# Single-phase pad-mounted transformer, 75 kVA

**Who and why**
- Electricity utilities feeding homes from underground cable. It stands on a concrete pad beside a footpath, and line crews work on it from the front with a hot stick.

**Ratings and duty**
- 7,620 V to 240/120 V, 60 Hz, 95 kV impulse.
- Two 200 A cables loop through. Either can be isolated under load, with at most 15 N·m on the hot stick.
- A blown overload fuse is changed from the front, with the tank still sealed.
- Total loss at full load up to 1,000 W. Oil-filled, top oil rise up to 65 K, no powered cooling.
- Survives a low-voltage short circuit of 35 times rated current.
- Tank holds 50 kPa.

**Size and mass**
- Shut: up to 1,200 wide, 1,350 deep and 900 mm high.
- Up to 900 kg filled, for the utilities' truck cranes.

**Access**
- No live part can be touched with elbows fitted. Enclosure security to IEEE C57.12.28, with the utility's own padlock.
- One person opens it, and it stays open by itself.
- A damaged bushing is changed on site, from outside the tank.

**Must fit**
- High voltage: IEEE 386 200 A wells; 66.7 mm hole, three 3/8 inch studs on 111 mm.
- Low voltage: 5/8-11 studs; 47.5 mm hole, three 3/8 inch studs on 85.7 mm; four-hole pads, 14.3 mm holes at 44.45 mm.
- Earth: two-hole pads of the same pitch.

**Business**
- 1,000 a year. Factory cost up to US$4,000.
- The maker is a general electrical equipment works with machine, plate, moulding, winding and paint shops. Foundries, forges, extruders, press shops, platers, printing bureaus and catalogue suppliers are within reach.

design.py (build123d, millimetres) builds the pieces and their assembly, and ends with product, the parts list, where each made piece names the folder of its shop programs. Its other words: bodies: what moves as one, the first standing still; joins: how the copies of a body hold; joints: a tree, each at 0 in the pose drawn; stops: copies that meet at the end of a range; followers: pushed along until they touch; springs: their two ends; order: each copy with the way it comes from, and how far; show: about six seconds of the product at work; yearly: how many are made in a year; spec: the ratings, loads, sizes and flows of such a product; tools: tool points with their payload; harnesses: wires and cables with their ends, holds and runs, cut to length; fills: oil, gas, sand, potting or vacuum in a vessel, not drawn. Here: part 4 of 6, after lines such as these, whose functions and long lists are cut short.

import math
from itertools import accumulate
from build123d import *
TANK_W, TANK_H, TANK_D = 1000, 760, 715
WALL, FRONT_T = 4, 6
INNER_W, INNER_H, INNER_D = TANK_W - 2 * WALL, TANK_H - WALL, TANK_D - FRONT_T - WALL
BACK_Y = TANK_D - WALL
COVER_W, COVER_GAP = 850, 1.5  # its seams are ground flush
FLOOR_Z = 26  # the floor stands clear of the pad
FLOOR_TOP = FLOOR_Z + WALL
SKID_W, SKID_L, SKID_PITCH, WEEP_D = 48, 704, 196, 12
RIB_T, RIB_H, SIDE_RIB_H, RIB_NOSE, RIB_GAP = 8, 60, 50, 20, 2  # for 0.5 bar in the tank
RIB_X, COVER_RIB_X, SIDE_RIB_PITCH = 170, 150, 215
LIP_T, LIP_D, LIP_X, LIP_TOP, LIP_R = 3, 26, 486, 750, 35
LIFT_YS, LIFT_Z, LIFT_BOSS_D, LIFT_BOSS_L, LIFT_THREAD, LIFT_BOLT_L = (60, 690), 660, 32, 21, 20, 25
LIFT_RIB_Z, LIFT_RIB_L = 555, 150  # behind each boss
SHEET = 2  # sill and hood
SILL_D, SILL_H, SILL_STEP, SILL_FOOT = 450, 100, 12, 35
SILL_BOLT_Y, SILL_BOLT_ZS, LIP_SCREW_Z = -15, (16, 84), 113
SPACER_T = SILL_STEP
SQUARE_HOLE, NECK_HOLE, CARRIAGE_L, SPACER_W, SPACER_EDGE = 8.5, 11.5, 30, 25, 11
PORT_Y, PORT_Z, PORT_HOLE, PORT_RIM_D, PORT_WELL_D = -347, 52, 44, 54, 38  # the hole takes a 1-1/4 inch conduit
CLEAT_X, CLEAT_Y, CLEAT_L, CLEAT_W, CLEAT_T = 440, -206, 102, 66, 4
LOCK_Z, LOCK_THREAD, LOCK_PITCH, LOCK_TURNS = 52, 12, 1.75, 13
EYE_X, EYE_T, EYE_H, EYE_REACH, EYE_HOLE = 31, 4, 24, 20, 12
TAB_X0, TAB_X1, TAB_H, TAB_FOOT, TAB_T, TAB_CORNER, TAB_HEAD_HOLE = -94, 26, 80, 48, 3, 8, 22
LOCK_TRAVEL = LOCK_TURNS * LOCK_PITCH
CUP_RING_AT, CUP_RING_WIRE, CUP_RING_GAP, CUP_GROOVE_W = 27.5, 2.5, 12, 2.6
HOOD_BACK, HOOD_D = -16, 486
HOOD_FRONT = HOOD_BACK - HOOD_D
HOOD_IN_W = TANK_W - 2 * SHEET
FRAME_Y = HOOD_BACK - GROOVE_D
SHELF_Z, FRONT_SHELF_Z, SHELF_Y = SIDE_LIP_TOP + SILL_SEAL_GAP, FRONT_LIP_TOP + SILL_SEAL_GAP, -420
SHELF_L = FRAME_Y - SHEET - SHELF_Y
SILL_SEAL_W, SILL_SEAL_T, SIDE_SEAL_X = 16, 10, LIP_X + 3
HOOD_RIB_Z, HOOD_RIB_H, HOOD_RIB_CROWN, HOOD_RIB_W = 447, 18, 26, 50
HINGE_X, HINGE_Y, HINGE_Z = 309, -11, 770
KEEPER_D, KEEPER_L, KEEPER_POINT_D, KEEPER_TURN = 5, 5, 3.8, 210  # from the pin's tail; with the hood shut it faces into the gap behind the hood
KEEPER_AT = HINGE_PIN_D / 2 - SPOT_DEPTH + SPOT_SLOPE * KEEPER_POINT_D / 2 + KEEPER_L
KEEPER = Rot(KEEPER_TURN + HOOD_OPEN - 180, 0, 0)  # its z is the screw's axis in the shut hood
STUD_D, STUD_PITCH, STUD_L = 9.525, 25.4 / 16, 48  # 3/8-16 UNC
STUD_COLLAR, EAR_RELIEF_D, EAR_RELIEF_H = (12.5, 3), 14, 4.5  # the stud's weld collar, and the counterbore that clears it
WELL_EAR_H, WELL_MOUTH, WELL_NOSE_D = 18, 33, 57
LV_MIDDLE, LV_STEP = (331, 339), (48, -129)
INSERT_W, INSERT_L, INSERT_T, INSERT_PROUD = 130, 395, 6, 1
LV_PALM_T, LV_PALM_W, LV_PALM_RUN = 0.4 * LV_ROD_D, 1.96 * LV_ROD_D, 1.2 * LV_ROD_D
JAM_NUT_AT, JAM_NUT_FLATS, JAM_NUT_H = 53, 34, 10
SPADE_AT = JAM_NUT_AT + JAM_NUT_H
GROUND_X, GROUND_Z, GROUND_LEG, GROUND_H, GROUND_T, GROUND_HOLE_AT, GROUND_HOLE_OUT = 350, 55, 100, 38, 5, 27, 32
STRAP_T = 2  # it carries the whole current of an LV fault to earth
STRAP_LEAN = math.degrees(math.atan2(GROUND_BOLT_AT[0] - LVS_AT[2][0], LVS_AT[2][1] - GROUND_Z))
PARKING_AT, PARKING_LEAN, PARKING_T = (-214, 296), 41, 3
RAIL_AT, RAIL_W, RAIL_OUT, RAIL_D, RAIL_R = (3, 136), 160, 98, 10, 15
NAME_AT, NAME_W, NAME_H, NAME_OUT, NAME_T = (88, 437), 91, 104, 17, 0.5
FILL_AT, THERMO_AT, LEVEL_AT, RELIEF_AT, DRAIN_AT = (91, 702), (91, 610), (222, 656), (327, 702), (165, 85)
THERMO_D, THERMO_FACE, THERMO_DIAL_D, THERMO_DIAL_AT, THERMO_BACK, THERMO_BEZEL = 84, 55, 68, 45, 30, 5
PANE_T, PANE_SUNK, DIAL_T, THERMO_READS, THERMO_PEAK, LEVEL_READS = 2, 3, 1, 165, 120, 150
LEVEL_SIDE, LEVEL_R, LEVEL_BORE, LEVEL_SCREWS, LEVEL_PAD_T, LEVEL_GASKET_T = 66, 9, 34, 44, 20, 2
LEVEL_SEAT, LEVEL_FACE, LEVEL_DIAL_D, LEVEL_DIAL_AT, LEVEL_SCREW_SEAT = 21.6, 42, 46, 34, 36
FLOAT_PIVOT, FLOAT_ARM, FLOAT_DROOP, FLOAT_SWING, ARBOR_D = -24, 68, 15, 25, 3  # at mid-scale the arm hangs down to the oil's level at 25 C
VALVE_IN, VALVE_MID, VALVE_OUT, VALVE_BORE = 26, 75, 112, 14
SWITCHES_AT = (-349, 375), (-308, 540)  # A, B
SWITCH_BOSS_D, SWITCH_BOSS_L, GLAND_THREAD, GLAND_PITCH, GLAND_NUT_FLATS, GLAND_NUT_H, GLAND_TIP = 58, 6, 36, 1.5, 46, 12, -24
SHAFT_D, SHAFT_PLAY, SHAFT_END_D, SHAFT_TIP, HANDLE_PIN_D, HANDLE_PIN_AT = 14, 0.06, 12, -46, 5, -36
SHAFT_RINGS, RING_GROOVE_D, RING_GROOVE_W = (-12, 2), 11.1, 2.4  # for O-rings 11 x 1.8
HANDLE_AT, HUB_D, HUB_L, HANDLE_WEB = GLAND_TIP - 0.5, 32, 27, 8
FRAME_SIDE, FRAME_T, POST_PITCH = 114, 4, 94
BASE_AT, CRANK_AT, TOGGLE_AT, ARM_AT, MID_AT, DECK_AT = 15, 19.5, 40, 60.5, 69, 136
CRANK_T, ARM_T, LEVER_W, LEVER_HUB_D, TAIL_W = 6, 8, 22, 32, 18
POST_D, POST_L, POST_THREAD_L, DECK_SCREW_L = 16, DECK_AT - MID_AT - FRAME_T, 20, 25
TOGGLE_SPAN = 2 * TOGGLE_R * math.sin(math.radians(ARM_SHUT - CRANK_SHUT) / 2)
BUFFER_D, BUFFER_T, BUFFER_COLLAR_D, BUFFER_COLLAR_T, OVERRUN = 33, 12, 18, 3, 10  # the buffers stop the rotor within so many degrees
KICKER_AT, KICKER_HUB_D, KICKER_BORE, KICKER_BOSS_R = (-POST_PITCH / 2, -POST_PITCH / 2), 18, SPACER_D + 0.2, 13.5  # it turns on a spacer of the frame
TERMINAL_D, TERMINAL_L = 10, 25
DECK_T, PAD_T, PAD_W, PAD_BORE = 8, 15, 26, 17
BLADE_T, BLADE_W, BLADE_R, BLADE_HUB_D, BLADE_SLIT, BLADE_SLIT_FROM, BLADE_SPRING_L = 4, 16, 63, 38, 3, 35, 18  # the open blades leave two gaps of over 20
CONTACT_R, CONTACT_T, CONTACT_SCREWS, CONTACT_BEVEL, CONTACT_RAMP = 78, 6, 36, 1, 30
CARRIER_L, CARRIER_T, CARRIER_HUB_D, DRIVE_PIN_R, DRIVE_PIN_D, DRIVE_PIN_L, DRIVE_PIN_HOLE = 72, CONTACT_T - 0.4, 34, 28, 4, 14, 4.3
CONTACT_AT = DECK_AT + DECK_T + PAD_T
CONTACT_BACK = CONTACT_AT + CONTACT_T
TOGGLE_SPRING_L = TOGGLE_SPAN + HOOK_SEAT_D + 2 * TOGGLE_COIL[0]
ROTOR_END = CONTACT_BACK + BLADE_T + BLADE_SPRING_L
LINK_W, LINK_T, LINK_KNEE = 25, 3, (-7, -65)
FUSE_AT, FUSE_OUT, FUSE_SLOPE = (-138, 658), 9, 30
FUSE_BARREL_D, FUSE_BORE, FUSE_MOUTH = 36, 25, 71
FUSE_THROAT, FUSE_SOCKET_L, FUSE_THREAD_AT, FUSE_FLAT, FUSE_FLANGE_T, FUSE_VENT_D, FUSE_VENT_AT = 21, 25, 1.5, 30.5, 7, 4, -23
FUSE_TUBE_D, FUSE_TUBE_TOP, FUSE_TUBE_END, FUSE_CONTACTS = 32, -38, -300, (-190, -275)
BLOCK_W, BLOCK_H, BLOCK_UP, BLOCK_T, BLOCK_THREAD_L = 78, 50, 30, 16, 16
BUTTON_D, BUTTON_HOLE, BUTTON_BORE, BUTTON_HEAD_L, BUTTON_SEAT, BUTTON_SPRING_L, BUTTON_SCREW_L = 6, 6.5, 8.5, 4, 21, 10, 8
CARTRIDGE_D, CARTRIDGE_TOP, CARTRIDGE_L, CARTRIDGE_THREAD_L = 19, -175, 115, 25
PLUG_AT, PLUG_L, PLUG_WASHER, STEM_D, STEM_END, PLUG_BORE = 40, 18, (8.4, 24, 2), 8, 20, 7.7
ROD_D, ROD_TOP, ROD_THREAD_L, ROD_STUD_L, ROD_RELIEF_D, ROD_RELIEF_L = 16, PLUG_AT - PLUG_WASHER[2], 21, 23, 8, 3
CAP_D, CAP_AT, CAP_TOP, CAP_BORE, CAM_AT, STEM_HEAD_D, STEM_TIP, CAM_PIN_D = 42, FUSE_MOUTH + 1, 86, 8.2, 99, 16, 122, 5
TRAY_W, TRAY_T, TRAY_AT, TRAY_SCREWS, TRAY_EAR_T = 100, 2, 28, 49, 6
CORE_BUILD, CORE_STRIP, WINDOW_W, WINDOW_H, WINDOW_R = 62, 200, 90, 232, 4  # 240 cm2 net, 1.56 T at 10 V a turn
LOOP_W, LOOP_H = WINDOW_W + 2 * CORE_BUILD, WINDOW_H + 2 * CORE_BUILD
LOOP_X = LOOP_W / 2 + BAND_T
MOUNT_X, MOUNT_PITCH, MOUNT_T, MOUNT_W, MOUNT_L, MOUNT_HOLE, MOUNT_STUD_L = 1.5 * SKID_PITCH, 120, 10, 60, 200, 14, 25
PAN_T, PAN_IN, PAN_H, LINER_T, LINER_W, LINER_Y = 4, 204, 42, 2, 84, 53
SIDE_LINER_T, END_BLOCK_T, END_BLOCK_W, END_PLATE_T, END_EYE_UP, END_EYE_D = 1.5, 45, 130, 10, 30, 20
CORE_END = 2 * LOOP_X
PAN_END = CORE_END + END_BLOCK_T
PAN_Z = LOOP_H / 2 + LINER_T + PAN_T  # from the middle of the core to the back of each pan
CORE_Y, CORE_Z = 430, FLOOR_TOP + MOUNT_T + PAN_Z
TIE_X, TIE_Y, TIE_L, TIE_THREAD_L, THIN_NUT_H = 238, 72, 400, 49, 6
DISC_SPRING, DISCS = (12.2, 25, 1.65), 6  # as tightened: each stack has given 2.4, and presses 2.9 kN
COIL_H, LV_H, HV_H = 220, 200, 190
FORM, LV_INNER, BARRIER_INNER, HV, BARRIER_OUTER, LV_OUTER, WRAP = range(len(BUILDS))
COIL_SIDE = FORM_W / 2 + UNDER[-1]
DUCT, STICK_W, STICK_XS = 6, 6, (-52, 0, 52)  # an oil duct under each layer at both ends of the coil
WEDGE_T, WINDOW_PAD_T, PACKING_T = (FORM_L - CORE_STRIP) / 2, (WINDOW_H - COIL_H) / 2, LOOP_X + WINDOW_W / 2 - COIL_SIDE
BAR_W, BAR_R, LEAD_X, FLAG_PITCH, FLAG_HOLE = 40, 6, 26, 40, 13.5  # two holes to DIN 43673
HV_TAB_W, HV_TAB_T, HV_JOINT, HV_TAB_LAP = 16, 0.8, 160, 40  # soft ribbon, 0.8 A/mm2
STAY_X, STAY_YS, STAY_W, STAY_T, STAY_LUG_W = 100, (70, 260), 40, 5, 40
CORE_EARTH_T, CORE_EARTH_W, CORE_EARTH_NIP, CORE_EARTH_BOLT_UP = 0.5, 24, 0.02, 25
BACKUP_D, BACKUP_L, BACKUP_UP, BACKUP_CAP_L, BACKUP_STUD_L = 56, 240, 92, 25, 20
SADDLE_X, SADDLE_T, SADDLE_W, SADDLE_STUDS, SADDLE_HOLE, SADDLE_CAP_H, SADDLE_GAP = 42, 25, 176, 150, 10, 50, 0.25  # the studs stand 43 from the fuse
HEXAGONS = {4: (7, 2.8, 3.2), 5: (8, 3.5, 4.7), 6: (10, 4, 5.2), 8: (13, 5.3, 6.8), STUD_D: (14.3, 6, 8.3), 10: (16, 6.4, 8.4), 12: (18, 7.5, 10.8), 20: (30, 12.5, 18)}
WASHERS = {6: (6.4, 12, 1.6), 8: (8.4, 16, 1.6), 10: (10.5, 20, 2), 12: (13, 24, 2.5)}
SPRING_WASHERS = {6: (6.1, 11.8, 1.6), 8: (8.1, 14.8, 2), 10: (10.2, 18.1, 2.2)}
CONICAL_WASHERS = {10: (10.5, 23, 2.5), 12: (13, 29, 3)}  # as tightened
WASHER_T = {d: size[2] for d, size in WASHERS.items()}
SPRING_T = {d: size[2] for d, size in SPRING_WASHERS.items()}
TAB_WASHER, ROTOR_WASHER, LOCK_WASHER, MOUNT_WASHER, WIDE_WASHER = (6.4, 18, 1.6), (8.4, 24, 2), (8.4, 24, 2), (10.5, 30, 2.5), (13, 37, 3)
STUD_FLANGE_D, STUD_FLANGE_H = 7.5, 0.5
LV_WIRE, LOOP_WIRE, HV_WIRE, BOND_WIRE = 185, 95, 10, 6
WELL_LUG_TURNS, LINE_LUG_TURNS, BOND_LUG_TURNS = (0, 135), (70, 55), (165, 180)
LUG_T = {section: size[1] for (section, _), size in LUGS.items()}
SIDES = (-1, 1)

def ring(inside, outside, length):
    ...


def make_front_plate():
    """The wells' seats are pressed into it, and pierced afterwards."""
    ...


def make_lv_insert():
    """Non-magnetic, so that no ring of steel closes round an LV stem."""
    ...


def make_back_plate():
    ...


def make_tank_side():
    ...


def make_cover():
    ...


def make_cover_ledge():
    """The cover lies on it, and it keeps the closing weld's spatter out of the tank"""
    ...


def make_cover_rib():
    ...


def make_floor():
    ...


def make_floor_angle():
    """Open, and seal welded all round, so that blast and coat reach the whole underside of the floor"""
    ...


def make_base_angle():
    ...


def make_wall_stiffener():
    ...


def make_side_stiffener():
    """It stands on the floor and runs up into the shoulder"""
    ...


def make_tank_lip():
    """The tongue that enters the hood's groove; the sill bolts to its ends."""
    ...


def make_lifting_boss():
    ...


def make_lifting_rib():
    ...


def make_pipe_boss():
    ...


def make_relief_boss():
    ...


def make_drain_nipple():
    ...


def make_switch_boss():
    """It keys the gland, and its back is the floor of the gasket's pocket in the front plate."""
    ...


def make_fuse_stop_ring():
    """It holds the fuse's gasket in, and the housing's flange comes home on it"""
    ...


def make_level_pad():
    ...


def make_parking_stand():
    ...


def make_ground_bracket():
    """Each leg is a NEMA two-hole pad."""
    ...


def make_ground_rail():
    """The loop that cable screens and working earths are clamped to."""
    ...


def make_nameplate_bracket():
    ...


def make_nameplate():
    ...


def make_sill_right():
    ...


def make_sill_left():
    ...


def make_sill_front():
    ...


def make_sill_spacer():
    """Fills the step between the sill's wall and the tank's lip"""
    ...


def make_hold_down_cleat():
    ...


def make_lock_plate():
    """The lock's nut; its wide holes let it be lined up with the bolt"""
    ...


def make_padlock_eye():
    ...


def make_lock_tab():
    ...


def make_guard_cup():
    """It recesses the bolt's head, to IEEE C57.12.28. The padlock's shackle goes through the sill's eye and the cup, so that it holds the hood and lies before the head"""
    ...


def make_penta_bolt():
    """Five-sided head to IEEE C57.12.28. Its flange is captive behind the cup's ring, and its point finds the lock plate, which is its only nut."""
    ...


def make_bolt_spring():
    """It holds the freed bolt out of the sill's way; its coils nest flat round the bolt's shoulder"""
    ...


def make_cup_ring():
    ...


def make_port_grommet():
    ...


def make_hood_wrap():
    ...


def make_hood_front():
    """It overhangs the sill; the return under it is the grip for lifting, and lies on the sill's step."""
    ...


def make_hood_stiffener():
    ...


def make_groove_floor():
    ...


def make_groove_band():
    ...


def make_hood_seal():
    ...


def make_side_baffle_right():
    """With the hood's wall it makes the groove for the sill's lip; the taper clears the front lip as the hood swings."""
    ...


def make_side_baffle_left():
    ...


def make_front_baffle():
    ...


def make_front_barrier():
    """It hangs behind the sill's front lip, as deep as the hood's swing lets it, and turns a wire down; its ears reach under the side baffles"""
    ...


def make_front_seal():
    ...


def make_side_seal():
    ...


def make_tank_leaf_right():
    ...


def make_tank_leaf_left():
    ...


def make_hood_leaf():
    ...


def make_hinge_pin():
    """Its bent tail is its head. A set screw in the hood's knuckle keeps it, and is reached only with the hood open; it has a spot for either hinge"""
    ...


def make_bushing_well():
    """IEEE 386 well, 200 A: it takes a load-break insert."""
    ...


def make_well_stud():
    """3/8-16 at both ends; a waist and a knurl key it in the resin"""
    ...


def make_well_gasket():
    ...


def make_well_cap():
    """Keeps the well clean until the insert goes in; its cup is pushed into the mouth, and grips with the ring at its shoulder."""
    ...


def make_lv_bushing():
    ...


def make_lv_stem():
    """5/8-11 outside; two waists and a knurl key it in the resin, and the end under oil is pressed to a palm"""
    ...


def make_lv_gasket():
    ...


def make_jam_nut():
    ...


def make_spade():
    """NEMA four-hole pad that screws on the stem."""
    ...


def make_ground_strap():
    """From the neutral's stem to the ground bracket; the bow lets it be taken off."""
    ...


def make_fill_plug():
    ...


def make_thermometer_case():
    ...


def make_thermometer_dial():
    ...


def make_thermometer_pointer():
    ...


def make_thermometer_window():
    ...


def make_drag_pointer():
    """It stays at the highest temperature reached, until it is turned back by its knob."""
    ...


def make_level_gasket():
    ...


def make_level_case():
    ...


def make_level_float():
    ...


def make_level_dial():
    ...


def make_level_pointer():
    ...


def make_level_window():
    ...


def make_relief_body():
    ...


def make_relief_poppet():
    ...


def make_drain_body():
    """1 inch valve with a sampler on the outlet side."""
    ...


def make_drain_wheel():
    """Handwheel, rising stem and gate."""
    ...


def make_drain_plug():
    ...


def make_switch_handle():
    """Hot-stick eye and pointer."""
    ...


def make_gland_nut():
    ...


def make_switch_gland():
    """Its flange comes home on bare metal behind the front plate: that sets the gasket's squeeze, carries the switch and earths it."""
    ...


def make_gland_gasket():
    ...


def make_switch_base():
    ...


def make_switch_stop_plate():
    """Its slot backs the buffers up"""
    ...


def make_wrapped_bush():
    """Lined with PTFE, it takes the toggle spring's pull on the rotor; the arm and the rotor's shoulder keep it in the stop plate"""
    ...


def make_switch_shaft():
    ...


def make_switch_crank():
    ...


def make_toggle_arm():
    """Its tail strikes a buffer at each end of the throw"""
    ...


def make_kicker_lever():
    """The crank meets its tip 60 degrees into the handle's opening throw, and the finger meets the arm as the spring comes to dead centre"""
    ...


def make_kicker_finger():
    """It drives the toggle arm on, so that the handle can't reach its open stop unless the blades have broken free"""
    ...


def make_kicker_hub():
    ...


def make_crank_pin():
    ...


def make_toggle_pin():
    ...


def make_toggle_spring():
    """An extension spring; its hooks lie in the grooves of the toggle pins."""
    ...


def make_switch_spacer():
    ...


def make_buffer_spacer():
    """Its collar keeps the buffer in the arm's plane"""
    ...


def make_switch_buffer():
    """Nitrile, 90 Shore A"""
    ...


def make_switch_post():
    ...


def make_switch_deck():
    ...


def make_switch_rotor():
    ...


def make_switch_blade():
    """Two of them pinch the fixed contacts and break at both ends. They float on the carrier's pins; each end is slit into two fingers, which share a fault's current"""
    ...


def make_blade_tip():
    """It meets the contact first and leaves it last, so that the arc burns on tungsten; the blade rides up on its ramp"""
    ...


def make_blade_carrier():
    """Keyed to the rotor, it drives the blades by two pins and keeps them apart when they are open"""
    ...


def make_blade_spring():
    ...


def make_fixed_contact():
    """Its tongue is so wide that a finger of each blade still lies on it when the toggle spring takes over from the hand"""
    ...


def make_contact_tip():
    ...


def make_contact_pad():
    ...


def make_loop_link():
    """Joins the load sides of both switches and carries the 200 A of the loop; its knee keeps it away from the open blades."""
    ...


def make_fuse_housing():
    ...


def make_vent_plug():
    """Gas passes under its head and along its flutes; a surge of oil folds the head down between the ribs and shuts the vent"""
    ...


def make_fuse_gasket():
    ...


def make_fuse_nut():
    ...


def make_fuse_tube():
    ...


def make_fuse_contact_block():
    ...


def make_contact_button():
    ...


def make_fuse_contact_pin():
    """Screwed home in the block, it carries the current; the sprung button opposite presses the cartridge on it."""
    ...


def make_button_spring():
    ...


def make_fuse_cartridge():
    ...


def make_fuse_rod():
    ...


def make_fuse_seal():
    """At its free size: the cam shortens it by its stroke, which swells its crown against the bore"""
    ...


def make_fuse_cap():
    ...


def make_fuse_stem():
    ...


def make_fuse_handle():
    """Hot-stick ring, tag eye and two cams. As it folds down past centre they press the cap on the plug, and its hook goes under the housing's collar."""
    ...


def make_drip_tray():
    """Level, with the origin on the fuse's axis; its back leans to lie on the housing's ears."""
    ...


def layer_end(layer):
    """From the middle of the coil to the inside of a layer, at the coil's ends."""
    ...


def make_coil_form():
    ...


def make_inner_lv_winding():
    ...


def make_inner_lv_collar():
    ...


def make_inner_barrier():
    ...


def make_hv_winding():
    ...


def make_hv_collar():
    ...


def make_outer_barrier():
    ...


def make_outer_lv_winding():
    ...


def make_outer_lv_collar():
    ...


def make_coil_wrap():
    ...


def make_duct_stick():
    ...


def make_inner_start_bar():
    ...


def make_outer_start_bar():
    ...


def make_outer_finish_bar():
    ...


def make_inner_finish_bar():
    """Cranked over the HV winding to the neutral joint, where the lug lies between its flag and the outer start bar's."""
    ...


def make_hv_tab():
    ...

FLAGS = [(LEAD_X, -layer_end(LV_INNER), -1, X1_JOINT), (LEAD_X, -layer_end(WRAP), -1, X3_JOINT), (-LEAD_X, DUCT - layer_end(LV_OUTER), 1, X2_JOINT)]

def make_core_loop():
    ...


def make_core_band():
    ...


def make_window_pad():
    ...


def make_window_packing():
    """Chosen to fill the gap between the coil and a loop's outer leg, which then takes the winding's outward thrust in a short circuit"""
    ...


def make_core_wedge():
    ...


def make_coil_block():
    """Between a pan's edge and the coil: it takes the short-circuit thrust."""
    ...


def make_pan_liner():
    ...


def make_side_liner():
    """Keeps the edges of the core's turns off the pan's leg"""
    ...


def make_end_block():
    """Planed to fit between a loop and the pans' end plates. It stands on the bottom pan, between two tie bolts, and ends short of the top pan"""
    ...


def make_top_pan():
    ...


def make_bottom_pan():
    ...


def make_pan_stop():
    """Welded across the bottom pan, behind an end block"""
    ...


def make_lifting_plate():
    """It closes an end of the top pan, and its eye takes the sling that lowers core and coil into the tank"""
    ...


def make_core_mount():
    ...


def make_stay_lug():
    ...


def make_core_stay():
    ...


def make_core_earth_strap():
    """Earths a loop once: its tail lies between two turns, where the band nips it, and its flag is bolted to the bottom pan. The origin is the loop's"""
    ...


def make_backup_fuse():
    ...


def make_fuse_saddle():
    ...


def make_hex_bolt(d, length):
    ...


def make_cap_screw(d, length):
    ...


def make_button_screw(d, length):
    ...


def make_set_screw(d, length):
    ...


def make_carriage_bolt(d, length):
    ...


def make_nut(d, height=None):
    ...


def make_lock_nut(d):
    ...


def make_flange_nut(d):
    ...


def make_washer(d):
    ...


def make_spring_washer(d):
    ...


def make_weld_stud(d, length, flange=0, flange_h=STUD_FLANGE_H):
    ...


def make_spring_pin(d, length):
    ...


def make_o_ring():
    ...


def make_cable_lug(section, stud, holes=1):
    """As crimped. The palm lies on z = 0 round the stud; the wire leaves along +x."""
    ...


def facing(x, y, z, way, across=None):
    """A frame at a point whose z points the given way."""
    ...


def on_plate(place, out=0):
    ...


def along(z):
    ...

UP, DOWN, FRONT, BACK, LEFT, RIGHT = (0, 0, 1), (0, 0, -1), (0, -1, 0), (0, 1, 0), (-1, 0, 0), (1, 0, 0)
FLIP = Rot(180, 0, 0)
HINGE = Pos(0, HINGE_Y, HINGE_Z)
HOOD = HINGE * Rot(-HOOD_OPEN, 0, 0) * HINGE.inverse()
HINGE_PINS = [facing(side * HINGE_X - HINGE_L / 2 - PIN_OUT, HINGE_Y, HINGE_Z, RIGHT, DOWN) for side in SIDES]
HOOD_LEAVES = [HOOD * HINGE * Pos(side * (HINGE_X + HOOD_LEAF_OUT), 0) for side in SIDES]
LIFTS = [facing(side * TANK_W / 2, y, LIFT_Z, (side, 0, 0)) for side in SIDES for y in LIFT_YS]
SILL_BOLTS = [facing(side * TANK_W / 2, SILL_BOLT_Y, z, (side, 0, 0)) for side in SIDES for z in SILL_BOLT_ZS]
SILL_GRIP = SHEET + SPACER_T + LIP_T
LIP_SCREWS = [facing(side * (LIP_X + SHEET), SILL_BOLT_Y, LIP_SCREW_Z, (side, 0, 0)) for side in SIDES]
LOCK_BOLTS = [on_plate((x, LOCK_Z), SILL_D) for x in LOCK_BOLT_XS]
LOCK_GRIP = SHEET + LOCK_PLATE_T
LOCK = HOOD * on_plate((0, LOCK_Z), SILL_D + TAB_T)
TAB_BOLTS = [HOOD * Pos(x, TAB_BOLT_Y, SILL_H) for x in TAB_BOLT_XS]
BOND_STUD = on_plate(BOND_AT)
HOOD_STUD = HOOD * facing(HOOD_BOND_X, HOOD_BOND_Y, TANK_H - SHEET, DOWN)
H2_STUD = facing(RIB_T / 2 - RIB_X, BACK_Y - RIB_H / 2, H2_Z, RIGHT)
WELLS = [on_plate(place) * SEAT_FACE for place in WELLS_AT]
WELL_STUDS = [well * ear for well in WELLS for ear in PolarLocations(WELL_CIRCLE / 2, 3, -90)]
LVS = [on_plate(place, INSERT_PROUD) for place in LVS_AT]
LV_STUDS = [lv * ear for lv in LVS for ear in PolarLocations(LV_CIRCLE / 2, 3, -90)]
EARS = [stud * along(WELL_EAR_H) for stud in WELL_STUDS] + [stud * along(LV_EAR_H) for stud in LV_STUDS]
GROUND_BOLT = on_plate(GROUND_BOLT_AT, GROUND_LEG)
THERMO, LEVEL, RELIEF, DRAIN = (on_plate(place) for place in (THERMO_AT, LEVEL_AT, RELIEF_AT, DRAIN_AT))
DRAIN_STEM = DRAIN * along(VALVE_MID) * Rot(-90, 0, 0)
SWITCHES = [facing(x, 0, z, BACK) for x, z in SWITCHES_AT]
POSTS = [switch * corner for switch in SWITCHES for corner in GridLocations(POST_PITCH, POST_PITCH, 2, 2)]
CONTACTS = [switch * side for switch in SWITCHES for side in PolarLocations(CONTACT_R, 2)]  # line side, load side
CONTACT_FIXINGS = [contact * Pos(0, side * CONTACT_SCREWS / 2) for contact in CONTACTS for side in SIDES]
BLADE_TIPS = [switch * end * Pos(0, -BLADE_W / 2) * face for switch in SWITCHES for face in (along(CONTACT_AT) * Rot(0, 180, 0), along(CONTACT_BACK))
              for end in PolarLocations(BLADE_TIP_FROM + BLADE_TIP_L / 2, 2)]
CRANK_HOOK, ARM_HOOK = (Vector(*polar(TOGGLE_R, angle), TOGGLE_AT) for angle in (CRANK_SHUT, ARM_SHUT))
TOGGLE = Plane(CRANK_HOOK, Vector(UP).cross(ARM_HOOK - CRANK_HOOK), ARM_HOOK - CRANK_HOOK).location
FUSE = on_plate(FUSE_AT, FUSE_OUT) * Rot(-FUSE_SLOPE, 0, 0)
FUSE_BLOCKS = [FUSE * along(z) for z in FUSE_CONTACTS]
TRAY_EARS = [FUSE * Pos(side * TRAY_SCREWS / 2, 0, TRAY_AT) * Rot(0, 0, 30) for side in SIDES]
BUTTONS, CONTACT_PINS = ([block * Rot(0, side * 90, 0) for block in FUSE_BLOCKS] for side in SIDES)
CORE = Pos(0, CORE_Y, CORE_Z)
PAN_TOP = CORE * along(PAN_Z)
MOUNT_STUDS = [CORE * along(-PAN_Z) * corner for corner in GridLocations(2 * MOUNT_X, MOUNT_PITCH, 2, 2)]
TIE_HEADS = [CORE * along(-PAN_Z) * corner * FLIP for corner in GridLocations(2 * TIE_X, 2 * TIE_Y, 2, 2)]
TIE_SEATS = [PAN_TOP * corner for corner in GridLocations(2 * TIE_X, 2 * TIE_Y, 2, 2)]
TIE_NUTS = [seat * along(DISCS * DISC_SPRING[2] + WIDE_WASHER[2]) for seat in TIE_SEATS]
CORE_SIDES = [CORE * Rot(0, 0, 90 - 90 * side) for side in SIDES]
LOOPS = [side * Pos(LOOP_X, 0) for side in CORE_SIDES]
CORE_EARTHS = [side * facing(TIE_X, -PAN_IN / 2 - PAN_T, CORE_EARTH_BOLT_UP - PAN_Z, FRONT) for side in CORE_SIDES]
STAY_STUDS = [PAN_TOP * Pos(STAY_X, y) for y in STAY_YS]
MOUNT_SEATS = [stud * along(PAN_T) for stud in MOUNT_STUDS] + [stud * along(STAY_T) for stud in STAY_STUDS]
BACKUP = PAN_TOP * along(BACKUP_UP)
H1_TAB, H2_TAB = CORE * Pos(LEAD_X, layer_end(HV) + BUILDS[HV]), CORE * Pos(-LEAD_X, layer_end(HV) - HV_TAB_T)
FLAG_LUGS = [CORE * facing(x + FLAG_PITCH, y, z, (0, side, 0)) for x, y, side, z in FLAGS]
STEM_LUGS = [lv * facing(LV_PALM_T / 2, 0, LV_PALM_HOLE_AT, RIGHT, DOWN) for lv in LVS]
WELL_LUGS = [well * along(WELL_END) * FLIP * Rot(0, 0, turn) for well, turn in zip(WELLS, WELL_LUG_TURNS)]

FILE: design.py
LINE_LUGS = [contact * along(CONTACT_BACK) * Rot(0, 0, turn) for contact, turn in zip(CONTACTS[::2], LINE_LUG_TURNS)]
LINK_FACES = [contact * along(CONTACT_BACK + LINK_T) * Rot(0, 0, 90) for contact in CONTACTS[1::2]]
FUSE_LUGS = [block * Rot(-90, 0, 0) * along(BLOCK_UP) * Rot(0, 0, turn) for block, turn in zip(FUSE_BLOCKS, (0, 180))]
BACKUP_LUGS = [BACKUP * facing(side * BACKUP_L / 2, 0, 0, (side, 0, 0), leaves) for side, leaves in zip(SIDES, (UP, BACK))]
TAB_LUGS = [tab * facing(0, HV_TAB_T, HV_JOINT, BACK, UP) for tab in (H1_TAB, H2_TAB)]
BOND_LUGS = [stud * along(STUD_FLANGE_H) * Rot(0, 0, turn) for stud, turn in zip((BOND_STUD, HOOD_STUD), BOND_LUG_TURNS)]
H2_LUG = H2_STUD * Rot(0, 0, -90)
TAP_LUG, M8_LUGS, M6_LUGS = LINK_FACES[1], [*BACKUP_LUGS, H2_LUG], FUSE_LUGS + TAB_LUGS


def over(lugs, section):
    return [lug * along(LUG_T[section]) for lug in lugs]


# The back and the front of the LV joints on the coil, at each bolt; the neutral's has a second bar behind its lug
FLAG_BACKS = [CORE * facing(x + k * FLAG_PITCH, y + DUCT + (LUG_T[LV_WIRE] if side > 0 else 0), z, BACK) for x, y, side, z in FLAGS for k in (0, 1)]
FLAG_FRONTS = [CORE * facing(x + k * FLAG_PITCH, y - (DUCT if side > 0 else LUG_T[LV_WIRE]), z, FRONT) for x, y, side, z in FLAGS for k in (0, 1)]
STEM_TERMINALS, STEM_BACKS = over(STEM_LUGS, LV_WIRE), [lug * along(-LV_PALM_T) * FLIP for lug in STEM_LUGS]
WELL_TERMINALS = over(WELL_LUGS, LOOP_WIRE)
SWITCH_TERMINALS = [*over(LINE_LUGS, LOOP_WIRE), LINK_FACES[0], *over([TAP_LUG], HV_WIRE)]
M8_TERMINALS = over(M8_LUGS, HV_WIRE)
M6_TERMINALS = over(M6_LUGS, HV_WIRE)
EARTH_TERMINALS = over(BOND_LUGS, BOND_WIRE)


if __name__ == "__main__":
    washer = {d: make_washer(d) for d in WASHERS}
    spring_washer = {d: make_spring_washer(d) for d in SPRING_WASHERS}
    nut = {d: make_nut(d) for d in HEXAGONS}

    def each(piece, places):
        return [place * piece for place in places]

    def stacked(piece, places, z, flip=False):
        return [place * along(z) * (FLIP if flip else Pos()) * piece for place in places]

    assembly = Compound(children=[
        Pos(0, FRONT_T + INNER_D / 2, FLOOR_Z) * make_floor(),  # Floor-1
        *each(make_floor_angle(), [Pos(side * k * SKID_PITCH, BACK_Y - SKID_L / 2) * Rot(0, 0, 90 - 90 * side) for side in SIDES for k in (0.5, 1.5)]),  # Floor angle
        Pos() * make_base_angle(),  # Base angle-1
        on_plate((0, 0)) * make_front_plate(),  # Front plate-1
        on_plate(LV_MIDDLE, INSERT_PROUD) * make_lv_insert(),  # LV insert-1
        on_plate((0, 0), -BACK_Y) * make_back_plate(),  # Back plate-1
        *each(make_tank_side(), [Pos(side * TANK_W / 2, TANK_D / 2) * Rot(0, 0, 90 - 90 * side) for side in SIDES]),  # Tank side
        *each(make_cover_ledge(), [Pos(side * COVER_W / 2, FRONT_T + INNER_D / 2, INNER_H - WALL) for side in SIDES]),  # Cover ledge
        Pos(0, TANK_D / 2, INNER_H) * make_cover(),  # Cover-1
        *each(make_cover_rib(), [facing(side * COVER_RIB_X, FRONT_T + RIB_GAP, INNER_H, BACK) for side in SIDES]),  # Cover rib
        *each(make_wall_stiffener(), [Pos(0, FRONT_T, FLOOR_TOP), *(facing(side * RIB_X, BACK_Y, FLOOR_TOP, UP, LEFT) for side in SIDES)]),  # Wall stiffener
        *each(make_side_stiffener(), [Pos(side * INNER_W / 2, (TANK_D + end * SIDE_RIB_PITCH) / 2, FLOOR_TOP) * Rot(0, 0, 90 * side) for side in SIDES for end in SIDES]),  # Side stiffener
        Pos() * make_tank_lip(),  # Tank lip-1
        *each(make_lifting_boss(), LIFTS),  # Lifting boss
        *each(make_lifting_rib(), [Pos(side * INNER_W / 2, y, LIFT_RIB_Z) * Rot(0, 0, 90 * side) for side in SIDES for y in LIFT_YS]),  # Lifting rib
        *stacked(make_hex_bolt(LIFT_THREAD, LIFT_BOLT_L), LIFTS, LIFT_BOLT_L + 1),  # Lifting bolt
        *each(make_pipe_boss(), [on_plate(FILL_AT), THERMO]),  # Pipe boss
        RELIEF * make_relief_boss(),  # Relief boss-1
        *each(make_switch_boss(), map(on_plate, SWITCHES_AT)),  # Switch boss
        on_plate(FUSE_AT, -FRONT_T) * FLIP * make_fuse_stop_ring(),  # Fuse stop ring-1
        DRAIN * make_drain_nipple(),  # Drain nipple-1
        LEVEL * make_level_pad(),  # Level pad-1

        on_plate(PARKING_AT) * Rot(0, 0, PARKING_LEAN) * make_parking_stand(),  # Parking stand-1
        *each(make_ground_bracket(), [on_plate((side * GROUND_X, GROUND_Z)) * Rot(0, 0, 90 - 90 * side) for side in SIDES]),  # Ground bracket
        on_plate(RAIL_AT) * make_ground_rail(),  # Ground rail-1
        on_plate(NAME_AT) * make_nameplate_bracket(),  # Nameplate bracket-1
        on_plate(NAME_AT, NAME_OUT) * make_nameplate(),  # Nameplate-1
        BOND_STUD * make_weld_stud(6, 16, STUD_FLANGE_D),  # Earth stud-1
        H2_STUD * make_weld_stud(8, 20),  # H2 stud-1

        Pos(0, -SILL_D) * make_sill_front(),  # Sill front-1
        Pos(-TANK_W / 2, 0) * make_sill_left(),  # Sill left-1
        Pos(TANK_W / 2, 0) * make_sill_right(),  # Sill right-1
        *each(make_sill_spacer(), [Pos(side * (LIP_X + SPACER_T / 2), SILL_BOLT_Y, sum(SILL_BOLT_ZS) / 2) for side in SIDES]),  # Sill spacer
        *each(make_hold_down_cleat(), [Pos(side * CLEAT_X, CLEAT_Y, SHEET) for side in SIDES]),  # Hold-down cleat
        facing(TANK_W / 2, PORT_Y, PORT_Z, RIGHT) * make_port_grommet(),  # Port grommet-1
        Pos(EYE_X, -SILL_D, LOCK_Z) * make_padlock_eye(),  # Padlock eye-1
        on_plate((0, LOCK_Z), SILL_D - LOCK_GRIP) * make_lock_plate(),  # Lock plate-1
        *each(make_carriage_bolt(8, CARRIAGE_L), SILL_BOLTS + LOCK_BOLTS),  # Carriage bolt
        *stacked(washer[8], SILL_BOLTS, -SILL_GRIP, flip=True),  # Sill washer
        *stacked(ring(*LOCK_WASHER), LOCK_BOLTS, -LOCK_GRIP, flip=True),  # Lock plate washer
        *stacked(nut[8], SILL_BOLTS, -SILL_GRIP - WASHER_T[8], flip=True),  # Sill nut
        *stacked(make_flange_nut(8), LOCK_BOLTS, -LOCK_GRIP - LOCK_WASHER[2], flip=True),  # Lock plate nut
        *each(make_button_screw(5, 12), LIP_SCREWS),  # Lip screw
        *stacked(nut[5], LIP_SCREWS, -SHEET - LIP_T, flip=True),  # Lip nut

        HOOD * Pos(0, HOOD_BACK, SILL_H) * make_hood_wrap(),  # Hood wrap-1
        HOOD * Pos(0, HOOD_FRONT, SILL_H) * make_hood_front(),  # Hood front-1
        HOOD * Pos(0, HOOD_FRONT + SHEET, HOOD_RIB_Z) * make_hood_stiffener(),  # Hood stiffener-1
        HOOD * on_plate((0, 0), -FRAME_Y) * make_groove_floor(),  # Groove floor-1
        HOOD * on_plate((0, 0), -FRAME_Y) * make_groove_band(),  # Groove band-1
        HOOD * on_plate((0, 0), -FRAME_Y) * make_hood_seal(),  # Hood seal-1
        HOOD * Pos(-HOOD_IN_W / 2, SHELF_Y, SHELF_Z) * make_side_baffle_left(),  # Side baffle left-1
        HOOD * Pos(HOOD_IN_W / 2, SHELF_Y, SHELF_Z) * make_side_baffle_right(),  # Side baffle right-1
        HOOD * Pos(0, HOOD_FRONT + SHEET, FRONT_SHELF_Z) * make_front_baffle(),  # Front baffle-1
        HOOD * on_plate((0, 0), -SHELF_Y) * make_front_barrier(),  # Front barrier-1
        HOOD * Pos(0, SILL_STEP + SHEET / 2 - SILL_D, FRONT_SHELF_Z - SILL_SEAL_T) * make_front_seal(),  # Front seal-1
        *each(make_side_seal(), [HOOD * Pos(side * SIDE_SEAL_X, SHELF_Y + (SHELF_L + SHEET) / 2, SHELF_Z - SILL_SEAL_T) for side in SIDES]),  # Side seal
        HOOD_STUD * make_weld_stud(6, 30, STUD_FLANGE_D),  # Hood earth stud-1
        HOOD * Pos(0, -SILL_D, SILL_H) * make_lock_tab(),  # Lock tab-1
        LOCK * make_guard_cup(),  # Guard cup-1
        LOCK * make_bolt_spring(),  # Bolt spring-1
        LOCK * along(LOCK_TRAVEL) * make_penta_bolt(),  # Penta bolt-1
        LOCK * along(CUP_RING_AT) * make_cup_ring(),  # Cup ring-1
        *stacked(make_carriage_bolt(6, 16), TAB_BOLTS, -TAB_T, flip=True),  # Tab screw
        *stacked(ring(*TAB_WASHER), TAB_BOLTS, SHEET),  # Tab washer
        *stacked(make_flange_nut(6), TAB_BOLTS, SHEET + TAB_WASHER[2]),  # Tab nut
        *each(make_hood_leaf(), HOOD_LEAVES),  # Hood leaf
        HINGE * Pos(-HINGE_X, 0) * make_tank_leaf_left(),  # Tank leaf left-1
        HINGE * Pos(HINGE_X, 0) * make_tank_leaf_right(),  # Tank leaf right-1
        *each(make_hinge_pin(), HINGE_PINS),  # Hinge pin
        *stacked(make_set_screw(KEEPER_D, KEEPER_L), [leaf * KEEPER for leaf in HOOD_LEAVES], KEEPER_AT),  # Hinge set screw

        *each(make_weld_stud(STUD_D, STUD_L, *STUD_COLLAR), WELL_STUDS),  # Well mounting stud
        *each(make_bushing_well(), WELLS),  # Bushing well
        *each(make_well_stud(), WELLS),  # Well stud
        *each(make_well_gasket(), WELLS),  # Well gasket
        *stacked(make_well_cap(), WELLS, WELL_MOUTH),  # Well cap
        *each(make_weld_stud(STUD_D, STUD_L, *STUD_COLLAR), LV_STUDS),  # LV mounting stud
        *each(make_lv_bushing(), LVS),  # LV bushing
        *each(make_lv_stem(), LVS),  # LV stem
        *each(make_lv_gasket(), LVS),  # LV gasket
        *each(washer[10], EARS),  # Flange washer
        *stacked(spring_washer[10], EARS, WASHER_T[10]),  # Flange spring washer
        *stacked(nut[STUD_D], EARS, WASHER_T[10] + SPRING_T[10]),  # Flange nut
        *stacked(make_jam_nut(), LVS, JAM_NUT_AT),  # Jam nut
        *stacked(make_spade(), [LVS[0], LVS[1], LVS[2] * along(STRAP_T)], SPADE_AT),  # Spade
        LVS[2] * along(SPADE_AT) * Rot(0, 0, STRAP_LEAN) * make_ground_strap(),  # Ground strap-1
        GROUND_BOLT * along(STRAP_T + WIDE_WASHER[2]) * make_hex_bolt(12, 25),  # Ground bolt-1
        GROUND_BOLT * along(STRAP_T) * ring(*WIDE_WASHER),  # Strap washer-1
        GROUND_BOLT * along(-GROUND_T) * FLIP * washer[12],  # Ground washer-1
        GROUND_BOLT * along(-GROUND_T - WASHER_T[12]) * FLIP * nut[12],  # Ground nut-1

        on_plate(FILL_AT) * make_fill_plug(),  # Fill plug-1
        THERMO * make_thermometer_case(),  # Thermometer case-1
        THERMO * along(THERMO_DIAL_AT) * make_thermometer_dial(),  # Thermometer dial-1
        THERMO * along(THERMO_DIAL_AT + DIAL_T) * Rot(0, 0, THERMO_READS) * make_thermometer_pointer(),  # Thermometer pointer-1
        THERMO * along(THERMO_FACE - PANE_SUNK) * make_thermometer_window(),  # Thermometer window-1
        THERMO * along(THERMO_FACE - PANE_SUNK) * Rot(0, 0, THERMO_PEAK) * make_drag_pointer(),  # Drag pointer-1
        LEVEL * along(LEVEL_PAD_T) * make_level_gasket(),  # Level gasket-1
        LEVEL * make_level_case(),  # Level gauge case-1
        LEVEL * along(FLOAT_PIVOT) * make_level_float(),  # Level float-1
        LEVEL * along(LEVEL_DIAL_AT) * make_level_dial(),  # Level dial-1
        LEVEL * along(LEVEL_DIAL_AT + DIAL_T) * Rot(0, 0, LEVEL_READS) * make_level_pointer(),  # Level pointer-1
        LEVEL * along(LEVEL_FACE - PANE_SUNK) * make_level_window(),  # Level window-1
        *stacked(make_cap_screw(5, 25), [LEVEL * corner for corner in GridLocations(LEVEL_SCREWS, LEVEL_SCREWS, 2, 2)], LEVEL_SCREW_SEAT),  # Level screw
        RELIEF * make_relief_body(),  # Relief valve body-1
        RELIEF * make_relief_poppet(),  # Relief valve poppet-1
        DRAIN * make_drain_body(),  # Drain valve body-1
        DRAIN_STEM * make_drain_wheel(),  # Drain valve wheel-1
        DRAIN * along(VALVE_OUT) * make_drain_plug(),  # Drain plug-1

        *stacked(make_switch_handle(), SWITCHES, HANDLE_AT),  # Switch handle
        *each(make_spring_pin(HANDLE_PIN_D, 28), [switch * along(HANDLE_PIN_AT) * Rot(90, 0, 0) for switch in SWITCHES]),  # Handle pin
        *stacked(make_gland_nut(), SWITCHES, -SWITCH_BOSS_L, flip=True),  # Gland nut
        *each(make_switch_gland(), SWITCHES),  # Switch gland
        *each(make_gland_gasket(), SWITCHES),  # Gland gasket
        *each(make_switch_shaft(), SWITCHES),  # Switch shaft
        *each(make_o_ring(), [switch * along(z) for switch in SWITCHES for z in SHAFT_RINGS]),  # Shaft O-ring
        *stacked(make_switch_base(), SWITCHES, BASE_AT),  # Switch base
        *stacked(make_switch_crank(), SWITCHES, CRANK_AT),  # Switch crank
        *each(make_crank_pin(), [switch * Pos(CRANK_HOOK) for switch in SWITCHES]),  # Crank pin
        *each(make_toggle_pin(), [switch * Pos(ARM_HOOK) * FLIP for switch in SWITCHES]),  # Toggle pin
        *stacked(make_toggle_spring(), [switch * TOGGLE for switch in SWITCHES], (TOGGLE_SPAN - TOGGLE_SPRING_L) / 2),  # Toggle spring
        *stacked(make_toggle_arm(), SWITCHES, ARM_AT),  # Toggle arm
        *stacked(make_kicker_hub(), [switch * Pos(KICKER_AT) for switch in SWITCHES], CRANK_AT),  # Kicker hub
        *stacked(make_kicker_lever(), SWITCHES, CRANK_AT),  # Kicker lever
        *stacked(make_kicker_finger(), SWITCHES, ARM_AT + ARM_T - FRAME_T),  # Kicker finger
        *stacked(make_switch_stop_plate(), SWITCHES, MID_AT),  # Switch stop plate
        *stacked(make_wrapped_bush(), SWITCHES, MID_AT),  # Wrapped bush
        *stacked(make_switch_spacer(), POSTS[::2], BASE_AT + FRAME_T),  # Switch spacer
        *stacked(make_buffer_spacer(), POSTS[1::2], BASE_AT + FRAME_T),  # Buffer spacer
        *stacked(make_switch_buffer(), POSTS[1::2], MID_AT - BUFFER_T),  # Switch buffer
        *stacked(make_switch_post(), POSTS, MID_AT + FRAME_T),  # Switch post
        *stacked(make_cap_screw(6, 70), POSTS, BASE_AT, flip=True),  # Frame screw
        *stacked(make_switch_deck(), SWITCHES, DECK_AT),  # Switch deck
        *stacked(make_hex_bolt(8, DECK_SCREW_L), POSTS, DECK_AT + DECK_T),  # Deck screw
        *each(make_switch_rotor(), SWITCHES),  # Switch rotor
        *each(make_switch_blade(), [switch * face for switch in SWITCHES for face in (along(CONTACT_AT) * FLIP, along(CONTACT_BACK))]),  # Switch blade
        *each(make_blade_tip(), BLADE_TIPS),  # Blade tip
        *stacked(make_blade_carrier(), SWITCHES, CONTACT_AT),  # Blade carrier
        *stacked(make_spring_pin(DRIVE_PIN_D, DRIVE_PIN_L), [switch * pin for switch in SWITCHES for pin in PolarLocations(DRIVE_PIN_R, 2)], CONTACT_AT + CONTACT_T / 2),  # Drive pin
        *stacked(make_blade_spring(), SWITCHES, CONTACT_BACK + BLADE_T),  # Blade spring
        *each(ring(*ROTOR_WASHER), [switch * end for switch in SWITCHES for end in (along(ARM_AT) * FLIP, along(ROTOR_END))]),  # Rotor washer
        *stacked(make_button_screw(8, 20), [switch * end for switch in SWITCHES for end in (along(ARM_AT) * FLIP, along(ROTOR_END))], ROTOR_WASHER[2]),  # Rotor screw
        *stacked(make_contact_pad(), CONTACTS, DECK_AT + DECK_T),  # Contact pad
        *stacked(make_fixed_contact(), CONTACTS, CONTACT_AT),  # Fixed contact
        *stacked(make_contact_tip(), CONTACTS, CONTACT_AT),  # Contact tip
        *stacked(washer[6], CONTACT_FIXINGS, DECK_AT, flip=True),  # Contact washer
        *stacked(make_cap_screw(6, 30), CONTACT_FIXINGS, DECK_AT - WASHER_T[6], flip=True),  # Contact screw
        *stacked(make_cap_screw(TERMINAL_D, TERMINAL_L), CONTACTS, CONTACT_AT, flip=True),  # Terminal bolt
        SWITCHES[0] * Pos(-CONTACT_R, 0, CONTACT_BACK) * make_loop_link(),  # Loop link-1

        FUSE * make_fuse_housing(),  # Fuse housing-1
        FUSE * facing(0, FUSE_BARREL_D / 2, FUSE_VENT_AT, BACK) * make_vent_plug(),  # Vent plug-1
        on_plate(FUSE_AT, -FRONT_T) * FLIP * make_fuse_gasket(),  # Fuse gasket-1
        on_plate(FUSE_AT) * make_fuse_nut(),  # Fuse nut-1
        FUSE * along(FUSE_TUBE_TOP) * make_fuse_tube(),  # Fuse tube-1
        *each(make_fuse_contact_block(), FUSE_BLOCKS),  # Fuse contact block
        *stacked(make_fuse_contact_pin(), CONTACT_PINS, BLOCK_W / 2),  # Fuse contact pin
        *stacked(make_contact_button(), BUTTONS, BUTTON_SEAT),  # Contact button
        *stacked(make_button_spring(), BUTTONS, BUTTON_SEAT),  # Button spring
        *stacked(make_set_screw(10, BUTTON_SCREW_L), BUTTONS, BUTTON_SEAT + BUTTON_SPRING_L + BUTTON_SCREW_L),  # Button screw
        FUSE * along(CARTRIDGE_TOP) * make_fuse_cartridge(),  # Fuse cartridge-1
        FUSE * make_fuse_rod(),  # Fuse rod-1
        FUSE * along(ROD_TOP) * ring(*PLUG_WASHER),  # Seal washer-1
        FUSE * along(PLUG_AT) * make_fuse_seal(),  # Fuse seal-1
        FUSE * along(CAP_AT) * make_fuse_cap(),  # Fuse cap-1
        FUSE * along(CAM_AT) * make_fuse_stem(),  # Fuse stem-1
        FUSE * along(CAM_AT) * make_fuse_handle(),  # Fuse handle-1
        FUSE * along(CAM_AT) * Rot(90, 0, 0) * make_spring_pin(CAM_PIN_D, 28),  # Cam pin-1
        Pos((FUSE * along(TRAY_AT)).position) * make_drip_tray(),  # Drip tray-1
        *stacked(make_cap_screw(4, 14), TRAY_EARS, TRAY_T),  # Tray screw
        *stacked(make_lock_nut(4), TRAY_EARS, -TRAY_EAR_T, flip=True),  # Tray nut

        CORE * make_coil_form(),  # Coil form-1
        CORE * make_inner_lv_winding(),  # Inner LV winding-1
        CORE * make_inner_barrier(),  # Inner barrier-1
        CORE * make_hv_winding(),  # HV winding-1
        CORE * make_outer_barrier(),  # Outer barrier-1
        CORE * make_outer_lv_winding(),  # Outer LV winding-1
        CORE * make_coil_wrap(),  # Coil wrap-1
        *each(make_inner_lv_collar(), [CORE * along(side * (COIL_H + LV_H) / 4) for side in SIDES]),  # Inner LV collar
        *each(make_hv_collar(), [CORE * along(side * (COIL_H + HV_H) / 4) for side in SIDES]),  # HV collar
        *each(make_outer_lv_collar(), [CORE * along(side * (COIL_H + LV_H) / 4) for side in SIDES]),  # Outer LV collar
        *each(make_duct_stick(), [CORE * Pos(x, end * (layer_end(layer) - DUCT / 2), -COIL_H / 2) for layer in range(LV_INNER, WRAP + 1) for end in SIDES for x in STICK_XS]),  # Duct stick
        CORE * Pos(LEAD_X, -layer_end(LV_INNER)) * make_inner_start_bar(),  # Inner start bar-1
        CORE * Pos(-LEAD_X, -layer_end(BARRIER_INNER)) * make_inner_finish_bar(),  # Inner finish bar-1
        CORE * Pos(-LEAD_X, -layer_end(LV_OUTER)) * make_outer_start_bar(),  # Outer start bar-1
        CORE * Pos(LEAD_X, -layer_end(WRAP)) * make_outer_finish_bar(),  # Outer finish bar-1
        *each(make_hv_tab(), [H1_TAB, H2_TAB]),  # HV tab
        *each(make_core_loop(), LOOPS),  # Core loop
        *each(make_core_band(), LOOPS),  # Core band
        *stacked(make_window_pad(), [CORE * Pos(side * LOOP_X, 0) * turn for side in SIDES for turn in (FLIP, Pos())], COIL_H / 2),  # Window pad
        *each(make_window_packing(), [side * Pos(COIL_SIDE + PACKING_T / 2, 0, -COIL_H / 2) for side in CORE_SIDES]),  # Window packing
        *each(make_core_wedge(), [CORE * Pos(0, end * (CORE_STRIP + WEDGE_T) / 2, -COIL_H / 2) for end in SIDES]),  # Core wedge
        *each(make_coil_block(), [CORE * turn * Pos(0, end * (CORE_STRIP + WEDGE_T) / 2, COIL_H / 2) for turn in (FLIP, Pos()) for end in SIDES]),  # Coil block
        *each(make_pan_liner(), [CORE * turn * Pos(0, end * LINER_Y, LOOP_H / 2) for turn in (FLIP, Pos()) for end in SIDES]),  # Pan liner
        *each(make_side_liner(), [CORE * turn * Pos(0, end * (PAN_IN - SIDE_LINER_T) / 2, PAN_Z - PAN_H) for turn in (FLIP, Pos()) for end in SIDES]),  # Side liner
        *each(make_end_block(), [side * Pos(CORE_END + END_BLOCK_T / 2, 0, PAN_T - PAN_Z) for side in CORE_SIDES]),  # End block
        CORE * along(-PAN_Z) * make_bottom_pan(),  # Bottom pan-1
        PAN_TOP * FLIP * make_top_pan(),  # Top pan-1
        *each(make_pan_stop(), [side * Pos(PAN_END, 0, PAN_T - PAN_Z) for side in CORE_SIDES]),  # Pan stop
        *each(make_lifting_plate(), [side * Pos(PAN_END, 0, PAN_Z) for side in CORE_SIDES]),  # Lifting plate
        *each(make_hex_bolt(12, TIE_L), TIE_HEADS),  # Tie bolt
        *each(ring(*DISC_SPRING), [seat * along(k * DISC_SPRING[2]) for k in range(DISCS) for seat in TIE_SEATS]),  # Tie spring washer
        *stacked(ring(*WIDE_WASHER), TIE_NUTS, -WIDE_WASHER[2]),  # Tie washer
        *each(nut[12], TIE_NUTS),  # Tie nut

        *stacked(make_nut(12, THIN_NUT_H), TIE_NUTS, HEXAGONS[12][2]),  # Tie lock nut
        *each(make_core_earth_strap(), LOOPS),  # Core earth strap
        *stacked(washer[10], CORE_EARTHS, CORE_EARTH_T),  # Core earth washer
        *stacked(make_hex_bolt(10, 20), CORE_EARTHS, CORE_EARTH_T + WASHER_T[10]),  # Core earth bolt
        *stacked(spring_washer[10], CORE_EARTHS, -PAN_T, flip=True),  # Core earth spring washer
        *stacked(nut[10], CORE_EARTHS, -PAN_T - SPRING_T[10], flip=True),  # Core earth nut
        *each(make_core_mount(), [Pos(side * MOUNT_X, CORE_Y, FLOOR_TOP) for side in SIDES]),  # Core mount
        Pos(STAY_X, BACK_Y - STAY_LUG_W / 2, CORE_Z + PAN_Z - RIB_T) * make_stay_lug(),  # Stay lug-1
        PAN_TOP * Pos(STAY_X, sum(STAY_YS) / 2) * make_core_stay(),  # Core stay-1
        *each(make_weld_stud(10, MOUNT_STUD_L), MOUNT_STUDS + STAY_STUDS),  # Mount stud
        *each(ring(*MOUNT_WASHER), MOUNT_SEATS),  # Mount washer
        *stacked(spring_washer[10], MOUNT_SEATS, MOUNT_WASHER[2]),  # Mount spring washer
        *stacked(nut[10], MOUNT_SEATS, MOUNT_WASHER[2] + SPRING_T[10]),  # Mount nut

        *each(make_cable_lug(LV_WIRE, 12, holes=2), FLAG_LUGS),  # Flag lug
        *each(ring(*WIDE_WASHER), FLAG_BACKS + FLAG_FRONTS),  # Flag washer
        *stacked(make_hex_bolt(12, 40), FLAG_BACKS, WIDE_WASHER[2]),  # Flag bolt
        *stacked(ring(*CONICAL_WASHERS[12]), FLAG_FRONTS, WIDE_WASHER[2]),  # Flag conical washer
        *stacked(nut[12], FLAG_FRONTS, WIDE_WASHER[2] + CONICAL_WASHERS[12][2]),  # Flag nut
        *each(make_cable_lug(LV_WIRE, 10), STEM_LUGS),  # Stem lug
        *each(washer[10], STEM_TERMINALS),  # Lap washer
        *stacked(make_hex_bolt(10, 30), STEM_TERMINALS, WASHER_T[10]),  # Lap bolt
        *each(ring(*CONICAL_WASHERS[10]), STEM_BACKS),  # Lap conical washer
        *stacked(nut[10], STEM_BACKS, CONICAL_WASHERS[10][2]),  # Lap nut
        BACKUP * Rot(0, 90, 0) * make_backup_fuse(),  # Backup fuse-1
        *each(make_fuse_saddle(), [BACKUP * Pos(side * SADDLE_X, 0) * FLIP for side in SIDES]),  # Fuse saddle
